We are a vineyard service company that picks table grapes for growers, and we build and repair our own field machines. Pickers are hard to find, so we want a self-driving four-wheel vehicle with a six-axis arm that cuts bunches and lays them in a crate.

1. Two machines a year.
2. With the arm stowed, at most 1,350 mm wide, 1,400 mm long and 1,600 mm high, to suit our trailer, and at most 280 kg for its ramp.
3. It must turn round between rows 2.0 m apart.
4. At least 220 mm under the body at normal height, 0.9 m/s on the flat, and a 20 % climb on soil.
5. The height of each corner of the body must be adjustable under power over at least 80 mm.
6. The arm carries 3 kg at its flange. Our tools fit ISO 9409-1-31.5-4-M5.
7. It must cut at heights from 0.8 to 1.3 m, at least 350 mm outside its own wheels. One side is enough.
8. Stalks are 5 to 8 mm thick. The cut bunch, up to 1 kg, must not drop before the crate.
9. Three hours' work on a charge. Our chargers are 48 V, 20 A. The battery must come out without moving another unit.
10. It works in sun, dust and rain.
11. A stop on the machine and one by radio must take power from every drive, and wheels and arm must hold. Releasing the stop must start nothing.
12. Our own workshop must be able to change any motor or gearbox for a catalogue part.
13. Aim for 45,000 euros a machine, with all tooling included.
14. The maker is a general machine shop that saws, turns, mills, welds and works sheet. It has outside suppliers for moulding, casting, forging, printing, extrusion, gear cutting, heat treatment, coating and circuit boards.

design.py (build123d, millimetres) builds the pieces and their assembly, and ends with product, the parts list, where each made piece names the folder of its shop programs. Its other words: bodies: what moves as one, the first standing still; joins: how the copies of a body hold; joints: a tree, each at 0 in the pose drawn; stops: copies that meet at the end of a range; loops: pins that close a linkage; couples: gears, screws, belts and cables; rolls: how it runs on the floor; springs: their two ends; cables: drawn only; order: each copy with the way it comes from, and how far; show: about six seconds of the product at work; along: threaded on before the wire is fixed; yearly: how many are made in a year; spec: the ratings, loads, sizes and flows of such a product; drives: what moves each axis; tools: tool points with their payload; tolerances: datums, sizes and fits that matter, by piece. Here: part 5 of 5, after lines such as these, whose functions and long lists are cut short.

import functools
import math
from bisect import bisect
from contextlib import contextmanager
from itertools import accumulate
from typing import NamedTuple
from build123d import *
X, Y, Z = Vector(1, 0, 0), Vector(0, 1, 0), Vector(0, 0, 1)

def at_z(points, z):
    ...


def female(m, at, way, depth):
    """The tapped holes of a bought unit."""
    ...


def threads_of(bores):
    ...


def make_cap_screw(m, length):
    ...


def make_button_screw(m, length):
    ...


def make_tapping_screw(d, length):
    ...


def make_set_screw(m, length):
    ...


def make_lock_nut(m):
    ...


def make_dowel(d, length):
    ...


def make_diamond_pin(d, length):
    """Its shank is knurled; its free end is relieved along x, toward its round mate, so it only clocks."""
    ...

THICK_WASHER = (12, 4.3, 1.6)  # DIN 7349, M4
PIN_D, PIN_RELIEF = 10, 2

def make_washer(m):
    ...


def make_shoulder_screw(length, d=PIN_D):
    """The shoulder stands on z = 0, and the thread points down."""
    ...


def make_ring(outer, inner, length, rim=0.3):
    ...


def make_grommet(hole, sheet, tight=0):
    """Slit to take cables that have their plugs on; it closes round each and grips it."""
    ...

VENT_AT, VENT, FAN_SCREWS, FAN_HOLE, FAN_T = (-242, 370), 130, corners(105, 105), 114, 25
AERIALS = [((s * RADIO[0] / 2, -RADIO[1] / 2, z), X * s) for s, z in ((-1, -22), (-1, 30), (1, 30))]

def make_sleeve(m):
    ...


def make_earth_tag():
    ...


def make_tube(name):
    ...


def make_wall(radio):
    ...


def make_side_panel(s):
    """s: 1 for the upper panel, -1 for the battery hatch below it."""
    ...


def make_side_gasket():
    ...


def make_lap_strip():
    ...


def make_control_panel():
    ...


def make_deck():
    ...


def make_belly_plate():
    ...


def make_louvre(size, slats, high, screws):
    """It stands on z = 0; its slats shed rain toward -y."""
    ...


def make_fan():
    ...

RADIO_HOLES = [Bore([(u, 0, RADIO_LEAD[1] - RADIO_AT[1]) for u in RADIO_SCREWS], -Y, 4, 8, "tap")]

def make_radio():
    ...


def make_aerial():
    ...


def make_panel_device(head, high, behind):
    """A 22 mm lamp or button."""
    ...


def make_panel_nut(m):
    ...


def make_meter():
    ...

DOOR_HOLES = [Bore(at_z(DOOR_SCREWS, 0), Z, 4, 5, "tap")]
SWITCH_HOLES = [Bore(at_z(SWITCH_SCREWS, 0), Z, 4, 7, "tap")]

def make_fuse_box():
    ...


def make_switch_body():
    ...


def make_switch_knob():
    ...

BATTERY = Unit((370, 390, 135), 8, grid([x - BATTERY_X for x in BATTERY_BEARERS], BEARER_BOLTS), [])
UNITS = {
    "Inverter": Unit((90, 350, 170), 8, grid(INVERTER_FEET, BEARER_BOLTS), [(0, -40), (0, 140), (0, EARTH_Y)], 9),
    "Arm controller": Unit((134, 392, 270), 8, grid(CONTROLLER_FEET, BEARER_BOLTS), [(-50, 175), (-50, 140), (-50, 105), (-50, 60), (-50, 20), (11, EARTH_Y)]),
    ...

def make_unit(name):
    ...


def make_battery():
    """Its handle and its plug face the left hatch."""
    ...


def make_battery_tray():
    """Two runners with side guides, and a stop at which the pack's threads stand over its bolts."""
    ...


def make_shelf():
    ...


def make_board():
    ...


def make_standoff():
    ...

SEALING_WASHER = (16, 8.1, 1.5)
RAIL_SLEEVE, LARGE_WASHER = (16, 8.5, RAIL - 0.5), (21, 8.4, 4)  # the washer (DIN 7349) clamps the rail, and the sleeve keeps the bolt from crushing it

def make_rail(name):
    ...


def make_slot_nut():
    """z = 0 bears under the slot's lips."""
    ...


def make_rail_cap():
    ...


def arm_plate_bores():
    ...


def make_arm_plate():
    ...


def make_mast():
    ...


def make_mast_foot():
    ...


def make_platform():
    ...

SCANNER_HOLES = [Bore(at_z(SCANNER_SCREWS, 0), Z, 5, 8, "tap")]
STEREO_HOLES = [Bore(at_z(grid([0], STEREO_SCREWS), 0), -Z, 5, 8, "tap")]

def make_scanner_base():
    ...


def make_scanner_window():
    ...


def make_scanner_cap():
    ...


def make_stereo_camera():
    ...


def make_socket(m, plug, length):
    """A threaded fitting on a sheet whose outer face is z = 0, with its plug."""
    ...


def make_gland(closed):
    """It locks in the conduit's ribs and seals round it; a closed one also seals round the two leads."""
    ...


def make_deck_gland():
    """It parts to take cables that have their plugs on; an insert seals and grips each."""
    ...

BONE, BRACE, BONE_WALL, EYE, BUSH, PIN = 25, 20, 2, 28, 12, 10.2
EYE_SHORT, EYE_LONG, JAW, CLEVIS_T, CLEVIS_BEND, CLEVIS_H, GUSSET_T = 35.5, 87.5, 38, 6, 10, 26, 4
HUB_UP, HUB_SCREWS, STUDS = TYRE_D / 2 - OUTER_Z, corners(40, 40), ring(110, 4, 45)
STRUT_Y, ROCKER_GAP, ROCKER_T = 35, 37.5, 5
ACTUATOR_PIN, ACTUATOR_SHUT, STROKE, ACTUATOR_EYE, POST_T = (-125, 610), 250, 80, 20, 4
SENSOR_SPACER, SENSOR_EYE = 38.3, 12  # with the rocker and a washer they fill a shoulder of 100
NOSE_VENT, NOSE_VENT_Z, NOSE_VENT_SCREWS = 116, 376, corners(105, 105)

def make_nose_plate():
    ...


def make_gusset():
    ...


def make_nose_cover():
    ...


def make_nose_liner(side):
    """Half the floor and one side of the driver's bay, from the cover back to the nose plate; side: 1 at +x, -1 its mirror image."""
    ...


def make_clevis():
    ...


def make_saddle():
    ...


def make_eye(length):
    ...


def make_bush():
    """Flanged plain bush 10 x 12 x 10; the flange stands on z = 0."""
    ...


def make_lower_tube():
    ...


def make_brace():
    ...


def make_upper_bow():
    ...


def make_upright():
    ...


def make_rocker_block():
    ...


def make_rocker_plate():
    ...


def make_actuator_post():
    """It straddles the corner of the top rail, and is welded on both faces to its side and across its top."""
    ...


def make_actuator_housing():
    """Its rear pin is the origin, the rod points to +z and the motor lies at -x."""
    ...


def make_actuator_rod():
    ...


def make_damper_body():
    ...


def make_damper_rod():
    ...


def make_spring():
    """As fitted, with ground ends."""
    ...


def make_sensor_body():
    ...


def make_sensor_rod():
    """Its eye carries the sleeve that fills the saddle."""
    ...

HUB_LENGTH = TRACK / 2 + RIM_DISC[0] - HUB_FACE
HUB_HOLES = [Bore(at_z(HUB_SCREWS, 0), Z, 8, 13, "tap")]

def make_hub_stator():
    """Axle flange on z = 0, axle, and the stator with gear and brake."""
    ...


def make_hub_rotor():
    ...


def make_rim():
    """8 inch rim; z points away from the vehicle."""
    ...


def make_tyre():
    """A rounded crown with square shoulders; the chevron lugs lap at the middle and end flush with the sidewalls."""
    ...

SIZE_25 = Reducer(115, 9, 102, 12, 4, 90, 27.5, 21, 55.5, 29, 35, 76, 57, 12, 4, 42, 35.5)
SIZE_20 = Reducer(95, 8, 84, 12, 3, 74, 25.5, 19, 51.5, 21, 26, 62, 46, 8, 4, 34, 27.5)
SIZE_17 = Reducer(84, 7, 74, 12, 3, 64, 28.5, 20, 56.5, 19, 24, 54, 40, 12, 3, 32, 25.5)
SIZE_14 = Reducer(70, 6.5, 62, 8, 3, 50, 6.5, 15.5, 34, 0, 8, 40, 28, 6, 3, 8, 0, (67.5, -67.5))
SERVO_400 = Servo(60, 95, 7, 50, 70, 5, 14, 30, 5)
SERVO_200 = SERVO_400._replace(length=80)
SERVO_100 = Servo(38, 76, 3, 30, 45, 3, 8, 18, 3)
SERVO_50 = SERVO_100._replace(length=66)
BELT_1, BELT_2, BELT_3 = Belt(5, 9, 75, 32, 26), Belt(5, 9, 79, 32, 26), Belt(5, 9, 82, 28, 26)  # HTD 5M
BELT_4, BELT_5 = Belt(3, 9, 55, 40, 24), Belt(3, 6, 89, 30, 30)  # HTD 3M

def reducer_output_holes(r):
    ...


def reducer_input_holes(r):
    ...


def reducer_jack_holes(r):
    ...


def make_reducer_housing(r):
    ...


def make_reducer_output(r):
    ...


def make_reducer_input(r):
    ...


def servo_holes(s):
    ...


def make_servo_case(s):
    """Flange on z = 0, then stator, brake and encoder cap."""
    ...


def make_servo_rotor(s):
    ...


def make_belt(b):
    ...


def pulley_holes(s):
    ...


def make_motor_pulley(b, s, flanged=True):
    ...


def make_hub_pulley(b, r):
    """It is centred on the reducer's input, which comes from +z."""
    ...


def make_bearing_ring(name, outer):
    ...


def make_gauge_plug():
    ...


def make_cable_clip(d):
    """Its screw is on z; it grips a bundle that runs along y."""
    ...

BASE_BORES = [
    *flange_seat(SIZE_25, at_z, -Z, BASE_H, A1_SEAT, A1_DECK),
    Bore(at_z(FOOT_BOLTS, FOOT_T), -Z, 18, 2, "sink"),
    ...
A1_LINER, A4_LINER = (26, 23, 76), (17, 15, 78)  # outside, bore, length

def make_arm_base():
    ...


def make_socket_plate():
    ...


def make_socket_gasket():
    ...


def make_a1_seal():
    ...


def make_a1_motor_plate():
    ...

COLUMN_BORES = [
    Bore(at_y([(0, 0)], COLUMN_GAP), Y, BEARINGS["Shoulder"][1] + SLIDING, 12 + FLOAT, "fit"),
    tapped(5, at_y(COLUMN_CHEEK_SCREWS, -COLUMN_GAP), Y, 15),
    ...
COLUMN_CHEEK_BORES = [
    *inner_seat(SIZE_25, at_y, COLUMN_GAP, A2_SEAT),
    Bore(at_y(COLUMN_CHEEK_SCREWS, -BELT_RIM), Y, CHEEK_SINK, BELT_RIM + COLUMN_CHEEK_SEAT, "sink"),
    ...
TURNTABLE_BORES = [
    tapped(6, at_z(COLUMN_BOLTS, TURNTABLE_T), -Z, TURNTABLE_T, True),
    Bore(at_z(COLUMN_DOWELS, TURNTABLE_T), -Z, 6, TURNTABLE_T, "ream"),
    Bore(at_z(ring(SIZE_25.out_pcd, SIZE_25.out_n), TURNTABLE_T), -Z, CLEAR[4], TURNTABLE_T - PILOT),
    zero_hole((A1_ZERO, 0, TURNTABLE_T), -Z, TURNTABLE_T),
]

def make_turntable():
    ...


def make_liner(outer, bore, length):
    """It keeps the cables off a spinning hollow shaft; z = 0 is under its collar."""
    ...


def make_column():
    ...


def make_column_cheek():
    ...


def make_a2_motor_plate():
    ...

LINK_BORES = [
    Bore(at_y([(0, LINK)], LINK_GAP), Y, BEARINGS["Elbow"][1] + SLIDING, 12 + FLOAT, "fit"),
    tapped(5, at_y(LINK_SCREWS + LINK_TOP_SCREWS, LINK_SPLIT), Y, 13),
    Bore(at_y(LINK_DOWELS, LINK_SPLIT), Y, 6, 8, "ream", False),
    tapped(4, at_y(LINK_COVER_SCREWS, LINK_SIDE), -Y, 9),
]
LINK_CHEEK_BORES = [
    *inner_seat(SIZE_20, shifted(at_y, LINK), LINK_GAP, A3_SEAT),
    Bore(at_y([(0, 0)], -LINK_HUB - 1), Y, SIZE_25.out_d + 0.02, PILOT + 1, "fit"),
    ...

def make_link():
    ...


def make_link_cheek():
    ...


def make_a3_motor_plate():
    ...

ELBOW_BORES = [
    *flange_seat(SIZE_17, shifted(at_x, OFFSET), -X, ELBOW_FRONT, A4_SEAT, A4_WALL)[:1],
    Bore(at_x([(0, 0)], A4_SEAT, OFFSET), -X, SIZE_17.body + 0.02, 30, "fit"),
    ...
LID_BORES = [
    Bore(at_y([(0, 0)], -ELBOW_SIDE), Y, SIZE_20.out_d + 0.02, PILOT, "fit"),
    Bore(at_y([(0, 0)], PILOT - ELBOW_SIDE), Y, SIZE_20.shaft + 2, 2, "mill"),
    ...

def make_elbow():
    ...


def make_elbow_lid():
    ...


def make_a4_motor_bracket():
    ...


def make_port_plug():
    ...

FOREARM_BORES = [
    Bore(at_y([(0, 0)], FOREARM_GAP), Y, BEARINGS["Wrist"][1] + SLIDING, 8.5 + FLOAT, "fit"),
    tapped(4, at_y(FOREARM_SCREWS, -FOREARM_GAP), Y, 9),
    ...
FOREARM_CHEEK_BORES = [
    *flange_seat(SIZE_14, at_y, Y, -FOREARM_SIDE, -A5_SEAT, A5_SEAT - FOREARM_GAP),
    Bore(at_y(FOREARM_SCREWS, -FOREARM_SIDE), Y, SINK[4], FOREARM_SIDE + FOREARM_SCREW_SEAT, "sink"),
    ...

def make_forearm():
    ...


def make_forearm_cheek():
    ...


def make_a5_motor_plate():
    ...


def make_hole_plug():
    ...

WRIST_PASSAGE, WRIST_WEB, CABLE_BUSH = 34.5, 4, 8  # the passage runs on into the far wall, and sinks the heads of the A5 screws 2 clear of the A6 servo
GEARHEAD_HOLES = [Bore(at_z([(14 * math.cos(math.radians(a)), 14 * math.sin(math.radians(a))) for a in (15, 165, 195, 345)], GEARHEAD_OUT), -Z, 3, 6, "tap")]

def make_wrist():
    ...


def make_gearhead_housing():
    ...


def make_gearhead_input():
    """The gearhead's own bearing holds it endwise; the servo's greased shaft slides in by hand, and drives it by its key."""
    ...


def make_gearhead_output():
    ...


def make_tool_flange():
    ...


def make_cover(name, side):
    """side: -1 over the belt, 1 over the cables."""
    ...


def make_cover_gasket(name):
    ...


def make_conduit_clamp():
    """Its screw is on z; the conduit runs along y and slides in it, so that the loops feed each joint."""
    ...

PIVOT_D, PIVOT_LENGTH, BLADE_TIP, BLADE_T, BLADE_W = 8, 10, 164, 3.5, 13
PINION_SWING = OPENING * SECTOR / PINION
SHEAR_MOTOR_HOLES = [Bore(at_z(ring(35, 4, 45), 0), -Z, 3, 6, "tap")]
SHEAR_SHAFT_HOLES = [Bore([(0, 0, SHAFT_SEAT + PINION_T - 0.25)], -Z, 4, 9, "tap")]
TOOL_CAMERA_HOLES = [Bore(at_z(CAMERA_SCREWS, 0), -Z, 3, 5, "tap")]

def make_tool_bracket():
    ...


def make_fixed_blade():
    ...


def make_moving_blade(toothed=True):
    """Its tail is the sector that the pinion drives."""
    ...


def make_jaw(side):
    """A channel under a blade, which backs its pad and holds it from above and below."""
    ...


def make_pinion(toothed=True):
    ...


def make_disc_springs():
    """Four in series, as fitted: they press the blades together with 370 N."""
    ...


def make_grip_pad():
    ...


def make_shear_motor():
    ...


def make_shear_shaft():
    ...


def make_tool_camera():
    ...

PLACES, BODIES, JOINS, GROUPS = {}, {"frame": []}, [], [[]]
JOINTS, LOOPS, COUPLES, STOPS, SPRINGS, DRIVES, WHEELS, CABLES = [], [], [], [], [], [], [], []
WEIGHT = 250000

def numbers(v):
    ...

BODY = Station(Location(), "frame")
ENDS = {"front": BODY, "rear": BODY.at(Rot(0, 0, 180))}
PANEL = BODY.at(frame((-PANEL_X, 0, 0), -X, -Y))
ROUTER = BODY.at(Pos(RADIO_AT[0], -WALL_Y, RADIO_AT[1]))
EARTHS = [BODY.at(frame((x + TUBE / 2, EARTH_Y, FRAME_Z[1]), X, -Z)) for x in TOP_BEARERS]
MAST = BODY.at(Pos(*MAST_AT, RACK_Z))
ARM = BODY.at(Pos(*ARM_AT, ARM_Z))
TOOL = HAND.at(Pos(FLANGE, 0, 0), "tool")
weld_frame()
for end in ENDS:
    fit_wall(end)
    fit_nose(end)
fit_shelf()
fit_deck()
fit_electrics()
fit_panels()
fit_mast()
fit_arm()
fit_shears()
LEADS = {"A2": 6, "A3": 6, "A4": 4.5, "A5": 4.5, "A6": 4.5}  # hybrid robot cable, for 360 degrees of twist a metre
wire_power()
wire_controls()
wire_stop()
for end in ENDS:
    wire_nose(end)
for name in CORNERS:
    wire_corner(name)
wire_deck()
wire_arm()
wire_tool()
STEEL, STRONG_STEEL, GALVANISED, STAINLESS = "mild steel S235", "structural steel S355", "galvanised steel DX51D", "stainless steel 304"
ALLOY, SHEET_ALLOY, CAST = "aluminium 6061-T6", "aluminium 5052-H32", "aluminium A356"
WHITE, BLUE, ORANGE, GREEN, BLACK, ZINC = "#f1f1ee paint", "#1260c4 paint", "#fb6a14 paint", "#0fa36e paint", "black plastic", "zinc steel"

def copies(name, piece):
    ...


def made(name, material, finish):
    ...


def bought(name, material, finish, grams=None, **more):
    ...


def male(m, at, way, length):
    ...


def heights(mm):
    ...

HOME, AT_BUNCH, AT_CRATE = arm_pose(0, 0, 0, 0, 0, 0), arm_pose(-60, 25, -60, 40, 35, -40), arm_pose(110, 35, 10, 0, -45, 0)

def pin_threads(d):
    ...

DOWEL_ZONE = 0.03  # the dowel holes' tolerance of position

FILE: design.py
DOWELLED = {
    "Arm plate": arm_plate_bores(), "Arm base": BASE_BORES, "Turntable": TURNTABLE_BORES, "Column": COLUMN_BORES, "Column cheek": COLUMN_CHEEK_BORES, "Link": LINK_BORES,
    "Link cheek": LINK_CHEEK_BORES, "Elbow": ELBOW_BORES, "Elbow lid": LID_BORES, "Forearm": FOREARM_BORES, "Forearm cheek": FOREARM_CHEEK_BORES,
}


def dowel_tolerances(name):
    pairs = [b for b in DOWELLED[name] if b.kind == "ream" and len(b.at) == 2]
    return {"features": [{"at": numbers(Vector(p) + b.way * b.depth / 2), "d": b.d, "size": "H7", "position": DOWEL_ZONE} for b in pairs for p in b.at]}


if __name__ == "__main__":
    assembly = Compound(children=[
        *copies("Cross tube", make_tube("Cross tube")),  # Cross tube
        *copies("Side tube", make_tube("Side tube")),  # Side tube
        *copies("Corner post", make_tube("Corner post")),  # Corner post
        *copies("Inner post", make_tube("Inner post")),  # Inner post
        *copies("Low bearer", make_tube("Low bearer")),  # Low bearer
        *copies("Top bearer", make_tube("Top bearer")),  # Top bearer
        *copies("Shelf bearer", make_tube("Shelf bearer")),  # Shelf bearer
        *copies("Battery tray", make_battery_tray()),  # Battery tray
        *copies("Nose top tube", make_tube("Nose top tube")),  # Nose top tube
        *copies("Nose front post", make_tube("Nose front post")),  # Nose front post
        *copies("Nose rear post", make_tube("Nose rear post")),  # Nose rear post
        *copies("Nose floor tube", make_tube("Nose floor tube")),  # Nose floor tube
        *copies("Nose low rail", make_tube("Nose low rail")),  # Nose low rail
        *copies("Nose top rail", make_tube("Nose top rail")),  # Nose top rail
        *copies("Nose plate", make_nose_plate()),  # Nose plate
        *copies("Gusset", make_gusset()),  # Gusset
        *copies("Clevis", make_clevis()),  # Clevis
        *copies("Saddle", make_saddle()),  # Saddle
        *copies("Rocker block", make_rocker_block()),  # Rocker block
        *copies("Actuator post", make_actuator_post()),  # Actuator post
        *copies("Short eye", make_eye(EYE_SHORT)),  # Short eye
        *copies("Long eye", make_eye(EYE_LONG)),  # Long eye
        *copies("Lower tube", make_lower_tube()),  # Lower tube
        *copies("Brace", make_brace()),  # Brace
        *copies("Upper bow", make_upper_bow()),  # Upper bow
        *copies("Upright", make_upright()),  # Upright
        *copies("Front wall", make_wall(True)),  # Front wall
        *copies("Rear wall", make_wall(False)),  # Rear wall
        *copies("Side panel", make_side_panel(1)),  # Side panel
        *copies("Control panel", make_control_panel()),  # Control panel
        *copies("Nose cover", make_nose_cover()),  # Nose cover
        *copies("Nose liner", make_nose_liner(1)),  # Nose liner
        *copies("Mirrored nose liner", make_nose_liner(-1)),  # Mirrored nose liner
        *copies("Sleeve M6", make_sleeve(6)),  # Sleeve M6
        *copies("Sleeve M8", make_sleeve(8)),  # Sleeve M8
        *copies("Sleeve M10", make_sleeve(10)),  # Sleeve M10
        *copies("Battery hatch", make_side_panel(-1)),  # Battery hatch
        *copies("Lap strip", make_lap_strip()),  # Lap strip
        *copies("Side gasket", make_side_gasket()),  # Side gasket
        *copies("Deck", make_deck()),  # Deck
        *copies("Belly plate", make_belly_plate()),  # Belly plate
        *copies("Shelf", make_shelf()),  # Shelf
        *copies("Fan louvre", make_louvre(VENT, 9, 9, FAN_SCREWS)),  # Fan louvre
        *copies("Nose louvre", make_louvre(NOSE_VENT, 7, 13, NOSE_VENT_SCREWS)),  # Nose louvre
        *copies("Rocker plate", make_rocker_plate()),  # Rocker plate
        *copies("Long spacer", make_ring(16, PIN, ROCKER_GAP)),  # Long spacer
        *copies("Short spacer", make_ring(16, PIN, (ROCKER_GAP - ACTUATOR_EYE - 0.5) / 2)),  # Short spacer
        *copies("Sensor spacer", make_ring(16, PIN, SENSOR_SPACER)),  # Sensor spacer
        *copies("Deck rail", make_rail("Deck rail")),  # Deck rail
        *copies("Rail sleeve", make_ring(*RAIL_SLEEVE)),  # Rail sleeve
        *copies("End rail", make_rail("End rail")),  # End rail
        *copies("Arm plate", make_arm_plate()),  # Arm plate
        *copies("Mast", make_mast()),  # Mast
        *copies("Mast foot", make_mast_foot()),  # Mast foot
        *copies("Platform", make_platform()),  # Platform
        *copies("Socket plate", make_socket_plate()),  # Socket plate
        *copies("Tool flange", make_tool_flange()),  # Tool flange
        *copies("Vehicle board", make_board()),  # Vehicle board
        *copies("Arm base", make_arm_base()),  # Arm base
        *copies("Column", make_column()),  # Column
        *copies("Link", make_link()),  # Link
        *copies("Elbow", make_elbow()),  # Elbow
        *copies("Forearm", make_forearm()),  # Forearm
        *copies("Column cheek", make_column_cheek()),  # Column cheek
        *copies("Link cheek", make_link_cheek()),  # Link cheek
        *copies("Forearm cheek", make_forearm_cheek()),  # Forearm cheek
        *copies("Turntable", make_turntable()),  # Turntable
        *copies("Elbow lid", make_elbow_lid()),  # Elbow lid
        *copies("Wrist", make_wrist()),  # Wrist
        *copies("A1 motor plate", make_a1_motor_plate()),  # A1 motor plate
        *copies("A2 motor plate", make_a2_motor_plate()),  # A2 motor plate
        *copies("A3 motor plate", make_a3_motor_plate()),  # A3 motor plate
        *copies("A5 motor plate", make_a5_motor_plate()),  # A5 motor plate
        *copies("A4 motor bracket", make_a4_motor_bracket()),  # A4 motor bracket
        *copies("A1 liner", make_liner(*A1_LINER)),  # A1 liner
        *copies("A1 seal", make_a1_seal()),  # A1 seal
        *copies("Socket gasket", make_socket_gasket()),  # Socket gasket
        *copies("A4 liner", make_liner(*A4_LINER)),  # A4 liner
        *copies("Column belt cover", make_cover("Column", -1)),  # Column belt cover
        *copies("Column cable cover", make_cover("Column", 1)),  # Column cable cover
        *copies("Link belt cover", make_cover("Link", -1)),  # Link belt cover
        *copies("Link cable cover", make_cover("Link", 1)),  # Link cable cover
        *copies("Forearm belt cover", make_cover("Forearm", -1)),  # Forearm belt cover
        *copies("Forearm cable cover", make_cover("Forearm", 1)),  # Forearm cable cover
        *copies("Column gasket", make_cover_gasket("Column")),  # Column gasket
        *copies("Link gasket", make_cover_gasket("Link")),  # Link gasket
        *copies("Forearm gasket", make_cover_gasket("Forearm")),  # Forearm gasket
        *copies("Tool bracket", make_tool_bracket()),  # Tool bracket
        *copies("Fixed blade", make_fixed_blade()),  # Fixed blade
        *copies("Moving blade", make_moving_blade()),  # Moving blade
        *copies("Pinion", make_pinion()),  # Pinion
        *copies("Fixed jaw", make_jaw(1)),  # Fixed jaw
        *copies("Moving jaw", make_jaw(-1)),  # Moving jaw
        *copies("Grip pad", make_grip_pad()),  # Grip pad
        *copies("Hub motor stator", make_hub_stator()),  # Hub motor stator
        *copies("Hub motor rotor", make_hub_rotor()),  # Hub motor rotor
        *copies("Rim", make_rim()),  # Rim
        *copies("Tyre", make_tyre()),  # Tyre
        *copies("Damper body", make_damper_body()),  # Damper body
        *copies("Damper rod", make_damper_rod()),  # Damper rod
        *copies("Damper spring", make_spring()),  # Damper spring
        *copies("Actuator housing", make_actuator_housing()),  # Actuator housing
        *copies("Actuator rod", make_actuator_rod()),  # Actuator rod
        *copies("Travel sensor body", make_sensor_body()),  # Travel sensor body
        *copies("Travel sensor rod", make_sensor_rod()),  # Travel sensor rod
        *copies("Bush", make_bush()),  # Bush
        *copies("Fan", make_fan()),  # Fan
        *copies("Radio", make_radio()),  # Radio
        *copies("Aerial", make_aerial()),  # Aerial
        *copies("Stop button", make_panel_device(30, 20, 48)),  # Stop button
        *copies("Reset button", make_panel_device(27, 11, 48)),  # Reset button
        *copies("Lamp", make_panel_device(27, 11, 42)),  # Lamp
        *copies("Panel nut M22", make_panel_nut(22)),  # Panel nut M22
        *copies("Panel nut M32", make_panel_nut(32)),  # Panel nut M32
        *copies("Panel nut M40", make_panel_nut(40)),  # Panel nut M40
        *copies("Panel nut M50", make_panel_nut(50)),  # Panel nut M50
        *copies("Meter", make_meter()),  # Meter
        *copies("Fuse box", make_fuse_box()),  # Fuse box
        *copies("Main switch", make_switch_body()),  # Main switch
        *copies("Main switch knob", make_switch_knob()),  # Main switch knob
        *copies("Battery", make_battery()),  # Battery
        *copies("Inverter", make_unit("Inverter")),  # Inverter
        *copies("Arm controller", make_unit("Arm controller")),  # Arm controller
        *copies("Wheel driver", make_unit("Wheel driver")),  # Wheel driver
        *copies("Computer", make_unit("Computer")),  # Computer
        *copies("Converter", make_unit("Converter")),  # Converter
        *copies("Contactor", make_unit("Contactor")),  # Contactor
        *copies("Main fuse", make_unit("Main fuse")),  # Main fuse
        *copies("Bus bar", make_unit("Bus bar")),  # Bus bar
        *copies("Safety relay", make_unit("Safety relay")),  # Safety relay
        *copies("Drive relay", make_unit("Drive relay")),  # Drive relay
        *copies("Standoff", make_standoff()),  # Standoff
        *copies("Slot nut", make_slot_nut()),  # Slot nut
        *copies("Rail cap", make_rail_cap()),  # Rail cap
        *copies("Scanner base", make_scanner_base()),  # Scanner base
        *copies("Scanner window", make_scanner_window()),  # Scanner window
        *copies("Scanner cap", make_scanner_cap()),  # Scanner cap
        *copies("Stereo camera", make_stereo_camera()),  # Stereo camera
        *copies("Conduit gland", make_gland(False)),  # Conduit gland
        *copies("Deck gland", make_deck_gland()),  # Deck gland
        *copies("Conduit end", make_gland(True)),  # Conduit end
        *copies("Main socket", make_socket(40, 46, 50)),  # Main socket
        *copies("Wrist socket", make_socket(32, 34, 30)),  # Wrist socket
        *copies("Reducer 25 housing", make_reducer_housing(SIZE_25)),  # Reducer 25 housing
        *copies("Reducer 25 output", make_reducer_output(SIZE_25)),  # Reducer 25 output
        *copies("Reducer 25 input", make_reducer_input(SIZE_25)),  # Reducer 25 input
        *copies("Reducer 20 housing", make_reducer_housing(SIZE_20)),  # Reducer 20 housing
        *copies("Reducer 20 output", make_reducer_output(SIZE_20)),  # Reducer 20 output
        *copies("Reducer 20 input", make_reducer_input(SIZE_20)),  # Reducer 20 input
        *copies("Reducer 17 housing", make_reducer_housing(SIZE_17)),  # Reducer 17 housing
        *copies("Reducer 17 output", make_reducer_output(SIZE_17)),  # Reducer 17 output
        *copies("Reducer 17 input", make_reducer_input(SIZE_17)),  # Reducer 17 input
        *copies("Reducer 14 housing", make_reducer_housing(SIZE_14)),  # Reducer 14 housing
        *copies("Reducer 14 output", make_reducer_output(SIZE_14)),  # Reducer 14 output
        *copies("Reducer 14 input", make_reducer_input(SIZE_14)),  # Reducer 14 input
        *copies("Servo 400 case", make_servo_case(SERVO_400)),  # Servo 400 case
        *copies("Servo 400 rotor", make_servo_rotor(SERVO_400)),  # Servo 400 rotor
        *copies("Servo 200 case", make_servo_case(SERVO_200)),  # Servo 200 case
        *copies("Servo 200 rotor", make_servo_rotor(SERVO_200)),  # Servo 200 rotor
        *copies("Servo 100 case", make_servo_case(SERVO_100)),  # Servo 100 case
        *copies("Servo 100 rotor", make_servo_rotor(SERVO_100)),  # Servo 100 rotor
        *copies("Servo 50 case", make_servo_case(SERVO_50)),  # Servo 50 case
        *copies("Servo 50 rotor", make_servo_rotor(SERVO_50)),  # Servo 50 rotor
        *copies("Gearhead housing", make_gearhead_housing()),  # Gearhead housing
        *copies("Gearhead output", make_gearhead_output()),  # Gearhead output
        *copies("Gearhead input", make_gearhead_input()),  # Gearhead input
        *copies("A1 belt", make_belt(BELT_1)),  # A1 belt
        *copies("A2 belt", make_belt(BELT_2)),  # A2 belt
        *copies("A3 belt", make_belt(BELT_3)),  # A3 belt
        *copies("A4 belt", make_belt(BELT_4)),  # A4 belt
        *copies("A5 belt", make_belt(BELT_5)),  # A5 belt
        *copies("Pulley 26", make_motor_pulley(BELT_1, SERVO_400)),  # Pulley 26
        *copies("Pulley 24", make_motor_pulley(BELT_4, SERVO_100)),  # Pulley 24
        *copies("Pulley 30", make_motor_pulley(BELT_5, SERVO_100)),  # Pulley 30
        *copies("Plain pulley 30", make_motor_pulley(BELT_5, SERVO_100, False)),  # Plain pulley 30
        *copies("Hub pulley 32", make_hub_pulley(BELT_1, SIZE_25)),  # Hub pulley 32
        *copies("Hub pulley 28", make_hub_pulley(BELT_3, SIZE_20)),  # Hub pulley 28
        *copies("Hub pulley 40", make_hub_pulley(BELT_4, SIZE_17)),  # Hub pulley 40
        *copies("Shoulder bearing outer", make_bearing_ring("Shoulder", True)),  # Shoulder bearing outer
        *copies("Shoulder bearing inner", make_bearing_ring("Shoulder", False)),  # Shoulder bearing inner
        *copies("Elbow bearing outer", make_bearing_ring("Elbow", True)),  # Elbow bearing outer
        *copies("Elbow bearing inner", make_bearing_ring("Elbow", False)),  # Elbow bearing inner
        *copies("Wrist bearing outer", make_bearing_ring("Wrist", True)),  # Wrist bearing outer
        *copies("Wrist bearing inner", make_bearing_ring("Wrist", False)),  # Wrist bearing inner
        *copies("Hole plug", make_hole_plug()),  # Hole plug
        *copies("Port plug", make_port_plug()),  # Port plug
        *copies("Gauge plug", make_gauge_plug()),  # Gauge plug
        *copies("Conduit clamp", make_conduit_clamp()),  # Conduit clamp
        *copies("Cable clip 14", make_cable_clip(14)),  # Cable clip 14
        *copies("Cable clip 12", make_cable_clip(12)),  # Cable clip 12
        *copies("Cable clip 10", make_cable_clip(10)),  # Cable clip 10
        *copies("Cable clip 9", make_cable_clip(9)),  # Cable clip 9
        *copies("Cable bush", make_ring(WRIST_PASSAGE + 0.1, LEADS["A6"] - 0.1, CABLE_BUSH)),  # Cable bush
        *copies("Shear motor", make_shear_motor()),  # Shear motor
        *copies("Shear motor shaft", make_shear_shaft()),  # Shear motor shaft
        *copies("Tool camera", make_tool_camera()),  # Tool camera
        *copies("Thick washer M4", make_ring(*THICK_WASHER)),  # Thick washer M4
        *copies("Disc springs", make_disc_springs()),  # Disc springs
        *copies("Earth tag", make_earth_tag()),  # Earth tag
        *copies("Sealing washer", make_ring(*SEALING_WASHER)),  # Sealing washer
        *copies("Large washer M8", make_ring(*LARGE_WASHER)),  # Large washer M8
        *copies("Charge socket", make_socket(22, 26, 16)),  # Charge socket
        *copies("Shoulder screw 8x10", make_shoulder_screw(PIVOT_LENGTH, PIVOT_D)),  # Shoulder screw 8x10
        *copies("Shoulder screw 10x30", make_shoulder_screw(30)),  # Shoulder screw 10x30
        *copies("Shoulder screw 10x50", make_shoulder_screw(50)),  # Shoulder screw 10x50
        *copies("Shoulder screw 10x100", make_shoulder_screw(100)),  # Shoulder screw 10x100
        *copies("Shoulder screw 10x120", make_shoulder_screw(120)),  # Shoulder screw 10x120
        *copies("Button screw M3x6", make_button_screw(3, 6)),  # Button screw M3x6
        *copies("Button screw M3x8", make_button_screw(3, 8)),  # Button screw M3x8
        *copies("Button screw M4x6", make_button_screw(4, 6)),  # Button screw M4x6
        *copies("Button screw M4x8", make_button_screw(4, 8)),  # Button screw M4x8
        *copies("Button screw M4x10", make_button_screw(4, 10)),  # Button screw M4x10
        *copies("Button screw M4x35", make_button_screw(4, 35)),  # Button screw M4x35
        *copies("Button screw M5x10", make_button_screw(5, 10)),  # Button screw M5x10
        *copies("Button screw M5x12", make_button_screw(5, 12)),  # Button screw M5x12
        *copies("Button screw M5x16", make_button_screw(5, 16)),  # Button screw M5x16
        *copies("Button screw M6x40", make_button_screw(6, 40)),  # Button screw M6x40
        *copies("Button screw M8x16", make_button_screw(8, 16)),  # Button screw M8x16
        *copies("Button screw M8x45", make_button_screw(8, 45)),  # Button screw M8x45
        *copies("Button screw M8x60", make_button_screw(8, 60)),  # Button screw M8x60
        *copies("Button screw M8x90", make_button_screw(8, 90)),  # Button screw M8x90
        *copies("Cap screw M3x8", make_cap_screw(3, 8)),  # Cap screw M3x8
        *copies("Cap screw M3x10", make_cap_screw(3, 10)),  # Cap screw M3x10
        *copies("Cap screw M3x12", make_cap_screw(3, 12)),  # Cap screw M3x12
        *copies("Cap screw M3x14", make_cap_screw(3, 14)),  # Cap screw M3x14
        *copies("Cap screw M3x18", make_cap_screw(3, 18)),  # Cap screw M3x18
        *copies("Cap screw M4x10", make_cap_screw(4, 10)),  # Cap screw M4x10
        *copies("Cap screw M4x12", make_cap_screw(4, 12)),  # Cap screw M4x12
        *copies("Cap screw M4x16", make_cap_screw(4, 16)),  # Cap screw M4x16
        *copies("Cap screw M4x20", make_cap_screw(4, 20)),  # Cap screw M4x20
        *copies("Cap screw M5x12", make_cap_screw(5, 12)),  # Cap screw M5x12
        *copies("Cap screw M5x16", make_cap_screw(5, 16)),  # Cap screw M5x16
        *copies("Cap screw M5x20", make_cap_screw(5, 20)),  # Cap screw M5x20
        *copies("Cap screw M5x40", make_cap_screw(5, 40)),  # Cap screw M5x40
        *copies("Cap screw M5x45", make_cap_screw(5, 45)),  # Cap screw M5x45
        *copies("Cap screw M6x22", make_cap_screw(6, 22)),  # Cap screw M6x22
        *copies("Cap screw M8x20", make_cap_screw(8, 20)),  # Cap screw M8x20
        *copies("Cap screw M10x50", make_cap_screw(10, 50)),  # Cap screw M10x50
        *copies("Dowel 3x8", make_dowel(3, 8)),  # Dowel 3x8
        *copies("Dowel 4x12", make_dowel(4, 12)),  # Dowel 4x12
        *copies("Dowel 5x10", make_dowel(5, 10)),  # Dowel 5x10
        *copies("Dowel 6x10", make_dowel(6, 10)),  # Dowel 6x10
        *copies("Dowel 6x12", make_dowel(6, 12)),  # Dowel 6x12
        *copies("Diamond pin 4x12", make_diamond_pin(4, 12)),  # Diamond pin 4x12
        *copies("Diamond pin 6x10", make_diamond_pin(6, 10)),  # Diamond pin 6x10
        *copies("Diamond pin 6x12", make_diamond_pin(6, 12)),  # Diamond pin 6x12
        *copies("Grommet 20x1.5", make_grommet(20, 1.5)),  # Grommet 20x1.5
        *copies("Grommet 40x6", make_grommet(40, 6, 0.4)),  # Grommet 40x6
        *copies("Grommet 50x1.5", make_grommet(50, 1.5)),  # Grommet 50x1.5
        *copies("Lock nut M4", make_lock_nut(4)),  # Lock nut M4
        *copies("Lock nut M5", make_lock_nut(5)),  # Lock nut M5
        *copies("Lock nut M6", make_lock_nut(6)),  # Lock nut M6
        *copies("Lock nut M8", make_lock_nut(8)),  # Lock nut M8
        *copies("Lock nut M10", make_lock_nut(10)),  # Lock nut M10
        *copies("Set screw M3x5", make_set_screw(3, 5)),  # Set screw M3x5
        *copies("Set screw M4x8", make_set_screw(4, 8)),  # Set screw M4x8
        *copies("Tapping screw 4.2x9.5", make_tapping_screw(4.2, 9.5)),  # Tapping screw 4.2x9.5
        *copies("Tapping screw 4.2x13", make_tapping_screw(4.2, 13)),  # Tapping screw 4.2x13
        *copies("Washer M5", make_washer(5)),  # Washer M5
        *copies("Washer M6", make_washer(6)),  # Washer M6
        *copies("Washer M10", make_washer(10)),  # Washer M10
    ])

product = {
    "name": "Vineyard rover with a six-axis arm",
    "yearly": 2,
    "pieces": {
        "Cross tube": made("Cross tube", STEEL, WHITE),
        "Side tube": made("Side tube", STEEL, WHITE),
        "Corner post": made("Corner post", STEEL, WHITE),
        "Inner post": made("Inner post", STEEL, WHITE),
        "Low bearer": made("Low bearer", STEEL, WHITE),
        "Top bearer": made("Top bearer", STEEL, WHITE),
        "Shelf bearer": made("Shelf bearer", STEEL, WHITE),
        "Battery tray": made("Battery tray", STEEL, WHITE),
        "Nose top tube": made("Nose top tube", STEEL, WHITE),
        "Nose front post": made("Nose front post", STEEL, WHITE),
        "Nose rear post": made("Nose rear post", STEEL, WHITE),
        "Nose floor tube": made("Nose floor tube", STEEL, WHITE),
        "Nose low rail": made("Nose low rail", STEEL, WHITE),
        "Nose top rail": made("Nose top rail", STEEL, WHITE),
        "Nose plate": made("Nose plate", STEEL, WHITE),
        "Gusset": made("Gusset", STEEL, WHITE),
        "Clevis": made("Clevis", STRONG_STEEL, WHITE),
        "Saddle": made("Saddle", STEEL, WHITE),
        "Rocker block": made("Rocker block", STEEL, WHITE),
        "Actuator post": made("Actuator post", STEEL, WHITE),
        "Short eye": made("Short eye", STEEL, WHITE),
        "Long eye": made("Long eye", STEEL, WHITE),
        "Lower tube": made("Lower tube", STEEL, WHITE),
        "Brace": made("Brace", STEEL, WHITE),
        "Upper bow": made("Upper bow", STEEL, WHITE),
        "Upright": made("Upright", STEEL, WHITE),
        "Front wall": made("Front wall", GALVANISED, ZINC),
        "Rear wall": made("Rear wall", GALVANISED, ZINC),
        "Side panel": made("Side panel", GALVANISED, ZINC),
        "Control panel": made("Control panel", GALVANISED, ZINC),

        "Nose cover": made("Nose cover", GALVANISED, ZINC),
        "Nose liner": made("Nose liner", GALVANISED, ZINC),
        "Mirrored nose liner": made("Mirrored nose liner", GALVANISED, ZINC),
        "Sleeve M6": made("Sleeve M6", STEEL, WHITE),
        "Sleeve M8": made("Sleeve M8", STEEL, WHITE),
        "Sleeve M10": made("Sleeve M10", STEEL, WHITE),
        "Battery hatch": made("Battery hatch", GALVANISED, "#0f3c96 paint"),
        "Lap strip": made("Lap strip", GALVANISED, ZINC),
        "Side gasket": made("Side gasket", "foam", "black rubber"),
        "Deck": made("Deck", SHEET_ALLOY, BLUE),
        "Belly plate": made("Belly plate", SHEET_ALLOY, "aluminium"),
        "Shelf": made("Shelf", SHEET_ALLOY, "aluminium"),
        "Fan louvre": made("Fan louvre", "PA12", "#14a04a plastic"),
        "Nose louvre": made("Nose louvre", "PA12", BLACK),
        "Rocker plate": made("Rocker plate", STAINLESS, "stainless steel"),
        "Long spacer": made("Long spacer", ALLOY, "aluminium"),
        "Short spacer": made("Short spacer", ALLOY, "aluminium"),
        "Sensor spacer": made("Sensor spacer", ALLOY, "aluminium"),
        "Deck rail": made("Deck rail", "aluminium 6063-T6", "aluminium"),
        "Rail sleeve": made("Rail sleeve", ALLOY, "aluminium"),
        "End rail": made("End rail", "aluminium 6063-T6", "aluminium"),
        "Arm plate": made("Arm plate", ALLOY, BLUE),
        "Mast": made("Mast", ALLOY, "aluminium"),
        "Mast foot": made("Mast foot", ALLOY, "aluminium"),
        "Platform": made("Platform", ALLOY, "aluminium"),
        "Socket plate": made("Socket plate", ALLOY, "aluminium"),
        "Tool flange": made("Tool flange", ALLOY, "aluminium"),
        "Vehicle board": made("Vehicle board", "FR4", "green"),
        "Arm base": made("Arm base", CAST, BLUE),
        "Column": made("Column", CAST, ORANGE),
        "Link": made("Link", CAST, ORANGE),
        "Elbow": made("Elbow", CAST, ORANGE),
        "Forearm": made("Forearm", CAST, ORANGE),
        "Column cheek": made("Column cheek", CAST, GREEN),
        "Link cheek": made("Link cheek", CAST, GREEN),
        "Forearm cheek": made("Forearm cheek", ALLOY, GREEN),
        "Turntable": made("Turntable", ALLOY, ORANGE),
        "Elbow lid": made("Elbow lid", ALLOY, ORANGE),
        "Wrist": made("Wrist", ALLOY, "black paint"),
        "A1 motor plate": made("A1 motor plate", STAINLESS, "stainless steel"),
        "A2 motor plate": made("A2 motor plate", STAINLESS, "stainless steel"),
        "A3 motor plate": made("A3 motor plate", STAINLESS, "stainless steel"),
        "A5 motor plate": made("A5 motor plate", STAINLESS, "stainless steel"),
        "A4 motor bracket": made("A4 motor bracket", STAINLESS, "stainless steel"),
        "A1 liner": made("A1 liner", "acetal (POM)", "white plastic"),
        "A1 seal": made("A1 seal", "felt", "black felt"),
        "Socket gasket": made("Socket gasket", "foam", "black rubber"),
        "A4 liner": made("A4 liner", "acetal (POM)", "white plastic"),
        "Column belt cover": made("Column belt cover", "PA12", BLACK),
        "Column cable cover": made("Column cable cover", "PA12", BLACK),
        "Link belt cover": made("Link belt cover", "PA12", BLACK),
        "Link cable cover": made("Link cable cover", "PA12", BLACK),
        "Forearm belt cover": made("Forearm belt cover", "PA12", BLACK),
        "Forearm cable cover": made("Forearm cable cover", "PA12", BLACK),
        "Column gasket": made("Column gasket", "foam", "black rubber"),
        "Link gasket": made("Link gasket", "foam", "black rubber"),
        "Forearm gasket": made("Forearm gasket", "foam", "black rubber"),
        "Tool bracket": made("Tool bracket", SHEET_ALLOY, "black paint"),
        "Fixed blade": made("Fixed blade", "tool steel O1", "blackened steel"),
        "Moving blade": made("Moving blade", "tool steel O1", "blackened steel"),
        "Pinion": made("Pinion", "tool steel O1", "blackened steel"),
        "Fixed jaw": made("Fixed jaw", ALLOY, "black paint"),
        "Moving jaw": made("Moving jaw", ALLOY, "black paint"),
        "Grip pad": made("Grip pad", "rubber", "black rubber"),
        "Hub motor stator": bought("geared brushless hub motor 48 V 500 W, 100 N m at 45 rpm, with bearings, seal, encoder and spring brake", "steel", "bright steel", 4600, threads=threads_of(HUB_HOLES)),
        "Hub motor rotor": bought("geared brushless hub motor 48 V 500 W, 100 N m at 45 rpm, with bearings, seal, encoder and spring brake", "aluminium", "aluminium", 2900, threads=male(10, at_z(STUDS, HUB_LENGTH), Z, 20)),
        "Rim": bought("wheel 16 x 6.50-8: tubeless lugged tyre on a steel rim, 4 holes on 110", "steel", "#c9ced3 paint", 2300),
        "Tyre": bought("wheel 16 x 6.50-8: tubeless lugged tyre on a steel rim, 4 holes on 110", "rubber", "#45423e rubber", 4300),
        "Damper body": bought("coil-over damper 305 mm, 35 mm travel, eyes 10, with bump rubber, spring 40 N/mm, free length 130", "steel", "chrome", 520),
        "Damper rod": bought("coil-over damper 305 mm, 35 mm travel, eyes 10, with bump rubber, spring 40 N/mm, free length 130", "steel", "chrome", 300),
        "Damper spring": bought("coil-over damper 305 mm, 35 mm travel, eyes 10, with bump rubber, spring 40 N/mm, free length 130", "spring steel", "chrome", 230),
        "Actuator housing": bought("electric linear actuator 24 V 1.5 A, 3000 N, 3 mm/s, stroke 80, self-locking to 4500 N, with 10 k position potentiometer and end switches, IP65", "aluminium", "#dde1e6 paint", 900),
        "Actuator rod": bought("electric linear actuator 24 V 1.5 A, 3000 N, 3 mm/s, stroke 80, self-locking to 4500 N, with 10 k position potentiometer and end switches, IP65", "stainless steel", "chrome", 280),
        "Travel sensor body": bought("linear potentiometer 5 k, 75 mm, with rod ends", "aluminium", "aluminium", 70),
        "Travel sensor rod": bought("linear potentiometer 5 k, 75 mm, with rod ends", "stainless steel", "bright steel", 60),
        "Bush": bought("flanged plain bush 10 x 12 x 10, flange 18, plastic", "acetal (POM)", "grey plastic", 1),
        "Fan": bought("axial fan 120 x 120 x 25, 24 V 4 W, with filter", "PBT", "black plastic", 160),
        "Radio": bought("radio router with remote stop receiver and powered Ethernet port, 24 V 6 W", "aluminium", "black paint", 450, threads=threads_of(RADIO_HOLES) + [t for at, way in AERIALS for t in male(6, [at], way, 7)]),
        "Aerial": bought("screw-on rod aerial 2.4 GHz, 200 long", "ABS", "black plastic", 20, threads=female(6, [(0, 0, 0)], Z, 9)),
        "Stop button": bought("latching stop button, low red mushroom head, 22 mm hole, 2 NC, 24 V 3 A", "PA6", "#b81c22 plastic", 50, threads=male(22, [(0, 0, 0)], -Z, 12)),
        "Reset button": bought("lit push button 22 mm, flush white lens, 1 NO, 24 V 3 A, LED 24 V", "PC", "white plastic", 35, threads=male(22, [(0, 0, 0)], -Z, 12)),
        "Lamp": bought("pilot lamp 22 mm, LED 24 V, white", "PC", "white plastic", 20, threads=male(22, [(0, 0, 0)], -Z, 12)),
        "Panel nut M22": bought("panel nut M22", "brass", "nickel", 8, threads=female(22, [(0, 0, 0)], Z, 4)),
        "Panel nut M32": bought("panel nut M32", "brass", "nickel", 8, threads=female(32, [(0, 0, 0)], Z, 4)),
        "Panel nut M40": bought("panel nut M40", "brass", "nickel", 14, threads=female(40, [(0, 0, 0)], Z, 4)),
        "Panel nut M50": bought("panel nut M50", "brass", "nickel", 20, threads=female(50, [(0, 0, 0)], Z, 4)),
        "Meter": bought("snap-in panel meter 48 x 29, 100 V", "ABS", "black plastic", 20),
        "Fuse box": bought("flush fuse box with locking door, 8 ways, 58 V", "ABS", "black plastic", 350, threads=threads_of(DOOR_HOLES)),
        "Main switch": bought("rotary main switch 100 A 60 V DC, 2-pole, red on yellow, plate 64 x 64 with its gasket", "PA6", "#f2b705 plastic", 230, threads=threads_of(SWITCH_HOLES)),
        "Main switch knob": bought("rotary main switch 100 A 60 V DC, 2-pole, red on yellow, plate 64 x 64 with its gasket", "PA6", "#d8232a plastic", 25),
        "Battery": bought("lithium iron phosphate battery 48 V 60 Ah, 100 A, with protection board, thermistor, handle, keyed plug and fused 20 A charge port", "steel", "dark grey paint", 31000, threads=threads_of(BATTERY.holes)),
        "Inverter": bought("sine inverter 48 V to 230 V, 2 kW, with 30 mA residual-current breaker", "aluminium", "aluminium", 5200, threads=threads_of(UNITS["Inverter"].holes)),
        "Arm controller": bought("six-axis servo controller 230 V 1.3 kW, with brake outputs and safe stop input", "steel", "light grey paint", 9800, threads=threads_of(UNITS["Arm controller"].holes)),
        "Wheel driver": bought("dual brushless motor driver 48 V, 2 x 30 A, CAN, with brake outputs and two-channel safe torque off, IP65 with sealed plugs", "aluminium", "aluminium", 2100, threads=threads_of(UNITS["Wheel driver"].holes)),
        "Computer": bought("fanless computer 24 V 40 W with Ethernet, USB and CAN", "aluminium", "black paint", 900, threads=threads_of(UNITS["Computer"].holes)),
        "Converter": bought("DC converter 48 V to 24 V, 15 A", "aluminium", "aluminium", 450, threads=threads_of(UNITS["Converter"].holes)),
        "Contactor": bought("DC contactor 48 V 150 A, 24 V coil, with mirror contact and switched precharge", "PA6", "black plastic", 380, threads=threads_of(UNITS["Contactor"].holes)),
        "Main fuse": bought("fuse 58 V 100 A in its holder", "PA6", "black plastic", 90, threads=threads_of(UNITS["Main fuse"].holes)),
        "Bus bar": bought("two-pole bus bar 58 V 150 A with three 50 A branch fuses and cover", "PA6", "red plastic", 220, threads=threads_of(UNITS["Bus bar"].holes)),
        "Safety relay": bought("two-channel safety relay 24 V, with monitored reset, feedback loop and six safety outputs", "PA6", "yellow plastic", 190, threads=threads_of(UNITS["Safety relay"].holes)),
        "Drive relay": bought("force-guided relay, 24 V coil, 2 NO in series for 24 V 16 A, 1 NC for read-back", "PA6", "black plastic", 110, threads=threads_of(UNITS["Drive relay"].holes)),
        "Standoff": bought("hexagon standoff M3 x 12, female", "brass", "nickel", 2, threads=female(3, [(0, 0, 0)], Z, 12)),
        "Slot nut": bought("slide-in T-slot nut, slot 6, M5", "steel", "zinc steel", 4, threads=female(5, [(0, 0, 1.3)], -Z, 4.8)),
        "Rail cap": bought("end cap for profile 20 x 40", "PA6", "black plastic", 3),
        "Scanner base": bought("3D laser scanner 24 V 18 W, Ethernet", "aluminium", "aluminium", 190, threads=threads_of(SCANNER_HOLES)),
        "Scanner window": bought("3D laser scanner 24 V 18 W, Ethernet", "PC", "black plastic", 180),
        "Scanner cap": bought("3D laser scanner 24 V 18 W, Ethernet", "aluminium", "aluminium", 80),
        "Stereo camera": bought("stereo camera 175 mm, USB 5 V 2 W", "aluminium", "black paint", 165, threads=threads_of(STEREO_HOLES)),
        "Conduit gland": bought("conduit gland M32 for 24 mm conduit, with lock ring and seals, IP67", "PA6", "black plastic", 30, threads=male(32, [(0, 0, 0)], -Z, 8)),
        "Deck gland": bought("split cable gland M50 with flat seal and inserts for 10, 8, 5 and 4 mm, with strain relief, IP67", "PA6", "black plastic", 70, threads=male(50, [(0, 0, 0)], -Z, 8)),
        "Conduit end": bought("conduit gland M32 for 24 mm conduit, with lock ring and a two-hole cable seal, IP67", "PA6", "black plastic", 35, threads=male(32, [(0, 0, 0)], -Z, 8)),
        "Main socket": bought("circular connector M40 with plug, 12 poles of 400 V 10 A and 18 for signals", "zinc", "#dde1e6 paint", 240, threads=male(40, [(0, 0, 0)], -Z, 8)),
        "Wrist socket": bought("circular connector M32 with plug, 32 poles, 400 V 3 A", "zinc", "nickel", 110, threads=male(32, [(0, 0, 0)], -Z, 8)),
        "Reducer 25 housing": bought("strain wave reducer 25, high-torque series, with hollow input and crossed roller bearing, 100 to 1, 87 N m", "alloy steel", "grey steel", 1428),
        "Reducer 25 output": bought("strain wave reducer 25, high-torque series, with hollow input and crossed roller bearing, 100 to 1, 87 N m", "bearing steel", "bright steel", 420, threads=threads_of(reducer_output_holes(SIZE_25))),
        "Reducer 25 input": bought("strain wave reducer 25, high-torque series, with hollow input and crossed roller bearing, 100 to 1, 87 N m", "alloy steel", "bright steel", 200, threads=threads_of(reducer_input_holes(SIZE_25))),
        "Reducer 20 housing": bought("strain wave reducer 20 with hollow input and crossed roller bearing, 80 to 1, 34 N m", "alloy steel", "grey steel", 938),
        "Reducer 20 output": bought("strain wave reducer 20 with hollow input and crossed roller bearing, 80 to 1, 34 N m", "bearing steel", "bright steel", 276, threads=threads_of(reducer_output_holes(SIZE_20))),
        "Reducer 20 input": bought("strain wave reducer 20 with hollow input and crossed roller bearing, 80 to 1, 34 N m", "alloy steel", "bright steel", 120, threads=threads_of(reducer_input_holes(SIZE_20))),
        "Reducer 17 housing": bought("strain wave reducer 17 with hollow input and crossed roller bearing, 50 to 1, 16 N m", "alloy steel", "grey steel", 680),
        "Reducer 17 output": bought("strain wave reducer 17 with hollow input and crossed roller bearing, 50 to 1, 16 N m", "bearing steel", "bright steel", 200, threads=threads_of(reducer_output_holes(SIZE_17))),
        "Reducer 17 input": bought("strain wave reducer 17 with hollow input and crossed roller bearing, 50 to 1, 16 N m", "alloy steel", "bright steel", 120, threads=threads_of(reducer_input_holes(SIZE_17))),
        "Reducer 14 housing": bought("strain wave reducer, short unit 14 with input shaft, 80 to 1, 10 N m", "alloy steel", "grey steel", 270, threads=threads_of(reducer_jack_holes(SIZE_14))),
        "Reducer 14 output": bought("strain wave reducer, short unit 14 with input shaft, 80 to 1, 10 N m", "bearing steel", "bright steel", 110, threads=threads_of(reducer_output_holes(SIZE_14))),
        "Reducer 14 input": bought("strain wave reducer, short unit 14 with input shaft, 80 to 1, 10 N m", "alloy steel", "bright steel", 14),
        "Servo 400 case": bought("AC servo motor 200 V 400 W, 1.27 N m, 6500 rpm, with 24 V spring brake and absolute encoder", "aluminium", "black paint", 1150, threads=threads_of(servo_holes(SERVO_400))),
        "Servo 400 rotor": bought("AC servo motor 200 V 400 W, 1.27 N m, 6500 rpm, with 24 V spring brake and absolute encoder", "steel", "bright steel", 250),
        "Servo 200 case": bought("AC servo motor 200 V 200 W, 0.64 N m, 6500 rpm, with 24 V spring brake and absolute encoder", "aluminium", "black paint", 850, threads=threads_of(servo_holes(SERVO_200))),
        "Servo 200 rotor": bought("AC servo motor 200 V 200 W, 0.64 N m, 6500 rpm, with 24 V spring brake and absolute encoder", "steel", "bright steel", 190),
        "Servo 100 case": bought("AC servo motor 200 V 100 W, 0.32 N m, 6500 rpm, with 24 V spring brake and absolute encoder", "aluminium", "black paint", 440, threads=threads_of(servo_holes(SERVO_100))),
        "Servo 100 rotor": bought("AC servo motor 200 V 100 W, 0.32 N m, 6500 rpm, with 24 V spring brake and absolute encoder", "steel", "bright steel", 70),
        "Servo 50 case": bought("AC servo motor 200 V 50 W, 0.16 N m, 6500 rpm, with 24 V spring brake and absolute encoder", "aluminium", "black paint", 330, threads=threads_of(servo_holes(SERVO_50))),
        "Servo 50 rotor": bought("AC servo motor 200 V 50 W, 0.16 N m, 6500 rpm, with 24 V spring brake and absolute encoder", "steel", "bright steel", 55),
        "Gearhead housing": bought("strain wave gearbox 14, 50 to 1, 5.4 N m, with output bearing and seal", "aluminium", "black paint", 190),
        "Gearhead output": bought("strain wave gearbox 14, 50 to 1, 5.4 N m, with output bearing and seal", "bearing steel", "bright steel", 60, threads=threads_of(GEARHEAD_HOLES)),
        "Gearhead input": bought("strain wave gearbox 14, 50 to 1, 5.4 N m, with output bearing and seal", "alloy steel", "bright steel", 30),
        "A1 belt": bought("timing belt HTD 5M, 9 wide, endless, 375 long, 75 teeth", "rubber", "black rubber", 8, flexible=True),
        "A2 belt": bought("timing belt HTD 5M, 9 wide, endless, 395 long, 79 teeth", "rubber", "black rubber", 8, flexible=True),
        "A3 belt": bought("timing belt HTD 5M, 9 wide, endless, 410 long, 82 teeth", "rubber", "black rubber", 8, flexible=True),
        "A4 belt": bought("timing belt HTD 3M, 9 wide, endless, 165 long, 55 teeth", "rubber", "black rubber", 8, flexible=True),
        "A5 belt": bought("timing belt HTD 3M, 6 wide, endless, 267 long, 89 teeth", "rubber", "black rubber", 8, flexible=True),
        "Pulley 26": bought("timing pulley HTD 5M, 26 teeth, flanged, bore 14 with keyway", "aluminium", "aluminium", threads=threads_of(pulley_holes(SERVO_400))),
        "Pulley 24": bought("timing pulley HTD 3M, 24 teeth, flanged, bore 8 with keyway", "aluminium", "aluminium", threads=threads_of(pulley_holes(SERVO_100))),
        "Pulley 30": bought("timing pulley HTD 3M, 30 teeth, flanged, bore 8 with keyway", "aluminium", "aluminium", threads=threads_of(pulley_holes(SERVO_100))),
        "Plain pulley 30": bought("timing pulley HTD 3M, 30 teeth, without flanges, bore 8 with keyway", "aluminium", "aluminium", threads=threads_of(pulley_holes(SERVO_100))),
        "Hub pulley 32": bought("timing pulley HTD 5M, 32 teeth, bored for the input of hollow unit 25", "aluminium", "aluminium"),
        "Hub pulley 28": bought("timing pulley HTD 5M, 28 teeth, bored for the input of hollow unit 20", "aluminium", "aluminium"),
        "Hub pulley 40": bought("timing pulley HTD 3M, 40 teeth, bored for the input of hollow unit 17", "aluminium", "aluminium"),
        "Shoulder bearing outer": bought("thin section bearing 80 x 100 x 10, radial, sealed, C3", "bearing steel", "bright steel", 78),
        "Shoulder bearing inner": bought("thin section bearing 80 x 100 x 10, radial, sealed, C3", "bearing steel", "bright steel", 78),
        "Elbow bearing outer": bought("thin section bearing 60 x 78 x 10, radial, sealed, C3", "bearing steel", "bright steel", 52),
        "Elbow bearing inner": bought("thin section bearing 60 x 78 x 10, radial, sealed, C3", "bearing steel", "bright steel", 52),
        "Wrist bearing outer": bought("thin section bearing 40 x 52 x 7, radial, sealed, C3", "bearing steel", "bright steel", 17),
        "Wrist bearing inner": bought("thin section bearing 40 x 52 x 7, radial, sealed, C3", "bearing steel", "bright steel", 17),
        "Hole plug": bought("snap-in hole plug 48, for a 7 mm wall", "LDPE", "black plastic", 4),
        "Port plug": bought("ribbed push-in plug for a 14 mm hole", "LDPE", "black plastic", 1),
        "Gauge plug": bought("ribbed push-in plug for a 4 mm hole", "LDPE", "black plastic", 0.1),
        "Conduit clamp": bought("P-clip 24, nylon", "PA6", "black plastic", 4),
        "Cable clip 14": bought("P-clip 14, rubber-lined steel band 9 wide, M4, DIN 3016", "steel", "black rubber", 5),
        "Cable clip 12": bought("P-clip 12, rubber-lined steel band 9 wide, M4, DIN 3016", "steel", "black rubber", 4),
        "Cable clip 10": bought("P-clip 10, rubber-lined steel band 9 wide, M4, DIN 3016", "steel", "black rubber", 4),
        "Cable clip 9": bought("P-clip 9, rubber-lined steel band 9 wide, M4, DIN 3016", "steel", "black rubber", 3),
        "Cable bush": bought("slit rubber cable bush 35 x 8, for one cable of 4.5", "rubber", "black rubber", 9),
        "Shear motor": bought("planetary gear motor 42, 24 V 1.8 A, 264 to 1, 8 N m, shaft 12 with two flats, with encoder", "steel", "bright steel", 480, threads=threads_of(SHEAR_MOTOR_HOLES)),
        "Shear motor shaft": bought("planetary gear motor 42, 24 V 1.8 A, 264 to 1, 8 N m, shaft 12 with two flats, with encoder", "steel", "bright steel", 25, threads=threads_of(SHEAR_SHAFT_HOLES)),
        "Tool camera": bought("depth camera 42 x 42 x 23, USB 5 V 1.5 W", "aluminium", "black paint", 60, threads=threads_of(TOOL_CAMERA_HOLES)),
        "Thick washer M4": bought("thick washer DIN 7349 M4, 4.3 x 12 x 1.6", "stainless steel", "bright steel", 1),
        "Disc springs": bought("4 disc springs DIN 2093 B 16, 16 x 8.2 x 0.6, in series, free length 4.2", "spring steel", "blackened steel", 3),
        "Earth tag": bought("ring terminal M6 for 4 mm2", "copper", "nickel", 2),
        "Sealing washer": bought("bonded sealing washer M8, steel with a rubber lip", "steel", ZINC, 2),
        "Large washer M8": bought("thick washer DIN 7349 M8, 8.4 x 21 x 4", "steel", ZINC, 9),
        "Charge socket": bought("charging socket 60 V 25 A, 3 poles, with screw cap, IP67", "PA6", "black plastic", 30, threads=male(22, [(0, 0, 0)], -Z, 8)),
        "Shoulder screw 8x10": bought("shoulder screw 8 x 10, M6, ISO 7379, 12.9", "alloy steel 12.9", "blackened steel", 11, threads=pin_threads(PIVOT_D)),
        "Shoulder screw 10x30": bought("shoulder screw 10 x 30, M8, ISO 7379, 12.9, black zinc flake coated", "alloy steel 12.9", "black paint", 32.8, threads=pin_threads(PIN_D)),
        "Shoulder screw 10x50": bought("shoulder screw 10 x 50, M8, ISO 7379, 12.9, black zinc flake coated", "alloy steel 12.9", "black paint", 45.1, threads=pin_threads(PIN_D)),
        "Shoulder screw 10x100": bought("shoulder screw 10 x 100, M8, ISO 7379, 12.9, black zinc flake coated", "alloy steel 12.9", "black paint", 75.9, threads=pin_threads(PIN_D)),
        "Shoulder screw 10x120": bought("shoulder screw 10 x 120, M8, ISO 7379, 12.9, black zinc flake coated", "alloy steel 12.9", "black paint", 88.2, threads=pin_threads(PIN_D)),
        "Button screw M3x6": {"bought": "ISO7380 M3x6"},
        "Button screw M3x8": {"bought": "ISO7380 M3x8"},
        "Button screw M4x6": {"bought": "ISO7380 M4x6"},
        "Button screw M4x8": {"bought": "ISO7380 M4x8"},
        "Button screw M4x10": {"bought": "ISO7380 M4x10"},
        "Button screw M4x35": {"bought": "ISO7380 M4x35"},
        "Button screw M5x10": {"bought": "ISO7380 M5x10"},
        "Button screw M5x12": {"bought": "ISO7380 M5x12"},
        "Button screw M5x16": {"bought": "ISO7380 M5x16"},
        "Button screw M6x40": {"bought": "ISO7380 M6x40"},
        "Button screw M8x16": {"bought": "ISO7380 M8x16"},
        "Button screw M8x45": {"bought": "ISO7380 M8x45"},
        "Button screw M8x60": {"bought": "ISO7380 M8x60"},
        "Button screw M8x90": {"bought": "ISO7380 M8x90"},
        "Cap screw M3x8": {"bought": "ISO4762 M3x8"},
        "Cap screw M3x10": {"bought": "ISO4762 M3x10"},
        "Cap screw M3x12": {"bought": "ISO4762 M3x12"},
        "Cap screw M3x14": {"bought": "ISO4762 M3x14"},
        "Cap screw M3x18": {"bought": "ISO4762 M3x18"},
        "Cap screw M4x10": {"bought": "ISO4762 M4x10"},
        "Cap screw M4x12": {"bought": "ISO4762 M4x12"},
        "Cap screw M4x16": {"bought": "ISO4762 M4x16"},
        "Cap screw M4x20": {"bought": "ISO4762 M4x20"},
        "Cap screw M5x12": {"bought": "ISO4762 M5x12"},
        "Cap screw M5x16": {"bought": "ISO4762 M5x16"},
        "Cap screw M5x20": {"bought": "ISO4762 M5x20"},
        "Cap screw M5x40": {"bought": "ISO4762 M5x40"},
        "Cap screw M5x45": {"bought": "ISO4762 M5x45"},
        "Cap screw M6x22": {"bought": "ISO4762 M6x22"},
        "Cap screw M8x20": {"bought": "ISO4762 M8x20"},
        "Cap screw M10x50": {"bought": "ISO4762 M10x50"},
        "Dowel 3x8": {"bought": "ISO2338 3x8"},
        "Dowel 4x12": {"bought": "ISO2338 4x12"},
        "Dowel 5x10": {"bought": "ISO2338 5x10"},
        "Dowel 6x10": {"bought": "ISO2338 6x10"},
        "Dowel 6x12": {"bought": "ISO2338 6x12"},
        "Diamond pin 4x12": bought("diamond locating pin 4 x 12, hardened, with a knurled press-in shank", "steel", "bright steel", 1),
        "Diamond pin 6x10": bought("diamond locating pin 6 x 10, hardened, with a knurled press-in shank", "steel", "bright steel", 2),
        "Diamond pin 6x12": bought("diamond locating pin 6 x 12, hardened, with a knurled press-in shank", "steel", "bright steel", 2),
        "Grommet 20x1.5": bought("slit rubber grommet, pierced for its cables, for a 20 mm hole, 1.5 mm panel", "rubber", "black rubber"),
        "Grommet 40x6": bought("slit rubber grommet, pierced for its cables, for a 40 mm hole, 6 mm panel", "rubber", "black rubber"),
        "Grommet 50x1.5": bought("slit rubber grommet, pierced for its cables, for a 50 mm hole, 1.5 mm panel", "rubber", "black rubber"),
        "Lock nut M4": {"bought": "ISO10511 M4"},
        "Lock nut M5": {"bought": "ISO7040 M5"},
        "Lock nut M6": {"bought": "ISO7040 M6"},
        "Lock nut M8": {"bought": "ISO7040 M8"},
        "Lock nut M10": {"bought": "ISO7040 M10"},
        "Set screw M3x5": {"bought": "ISO4026 M3x5"},
        "Set screw M4x8": {"bought": "ISO4026 M4x8"},
        "Tapping screw 4.2x9.5": {"bought": "TAPPING 4.2x9.5"},
        "Tapping screw 4.2x13": {"bought": "TAPPING 4.2x13"},
        "Washer M5": {"bought": "ISO7089 M5"},
        "Washer M6": {"bought": "ISO7089 M6"},
        "Washer M10": {"bought": "ISO7089 M10"},
    },
    "bodies": BODIES,
    "joins": JOINS,
    "joints": JOINTS,
    "loops": LOOPS,
    "couples": COUPLES,
    "stops": STOPS,
    "springs": SPRINGS,
    "drives": DRIVES,
    "rolls": {"along": [0, -1, 0], "wheels": WHEELS},
    "tools": [{"on": "Tool flange-1", "at": numbers(TOOL.point((0, 0, 0))), "payload_kg": 3}],  # the arm's rating at its flange
    # 48 V, 100 A: battery, main fuse, main switch, two contactors in series and bus bar, in 16 mm2; the bus has a 50 A fuse each for the wheel drivers (20 A, 50 A peak) and the inverter (30 A), in 2 x 6 mm2.
    # Charging, 20 A: from the socket on the right side to the battery's own fused charge port, in 2 x 2.5 mm2.
    # 230 V, 6 A: inverter, with its residual-current breaker, to arm controller. Each is earthed to the frame at a bolt of its own, and the arm through the earth cores of its servos.
    # 24 V, 15 A: converter, fed from the main switch through a 10 A way of the fuse box; the other ways feed computer and the board's logic, drive relay, safety relay, radio, fans, lamps and meters.
    # 24 V for drives, 10 A: from the drive relay to a plug and a plane of their own on the vehicle board, the only supply of its five bridges.
    # The front fan blows in and the rear one out.
    # Hub motors, 10 A (25 A peak), with brake and encoder: one hybrid cable each from the wheel driver in their nose; CAN from the computer.
    # Height actuators, 1.5 A (2 A peak), with their potentiometers, in five cores: bridges limited to 2.1 A and analogue inputs on the vehicle board. Travel sensors: four more analogue inputs.
    # Shear motor, 1.8 A (3.4 A peak), with its encoder: a bridge limited to 3.5 A and a 10 A plug on the vehicle board.
    # Servos A1 to A3, 3 A (9 A peak), and A4 to A6, 1 A (3 A peak), with brake and encoder: arm controller, two plugs on the base, one hybrid cable each.
    # Scanner: powered Ethernet from the radio. Radio and arm controller: Ethernet to the computer. Both cameras: USB, the tool's in the grey conduit.
    # Stop button and remote stop: two channels into the safety relay, which drops both contactors, the drive relay, the wheel drivers' safe torque off and the arm's safe input: all fifteen drives lose their supply, and all brakes close.
    # Restart: only by the reset button, and only if the mirror contacts of both contactors and of the drive relay have closed the feedback loop; releasing the stop button starts nothing.
    "cables": CABLES,  # a cable of several cores is one line, and its plugs are left off
    "order": GROUPS[0],
    "show": [
        {"move": {"roll": 400, **heights(-3.5)}, "seconds": 1.2},
        {"move": {**heights(-7), **AT_BUNCH, "shears": 0.75 * PINION_SWING}, "seconds": 1.2},
        {"move": {**AT_BUNCH, "shears": 0}, "seconds": 1.2},
        {"move": {**AT_CRATE, "shears": 0}, "seconds": 1.2},
        {"move": {**AT_CRATE, "shears": PINION_SWING / 4}, "seconds": 0.5},
        {"move": {**heights(-3.5), **HOME, "shears": 0}, "seconds": 1.2},
        {"move": {"roll": 800, **heights(0)}, "seconds": 1.2},
    ],
    "tolerances": {name: dowel_tolerances(name) for name in DOWELLED},
    "spec": {"grams": WEIGHT, "volts": 48, "run_hours": 3},
}
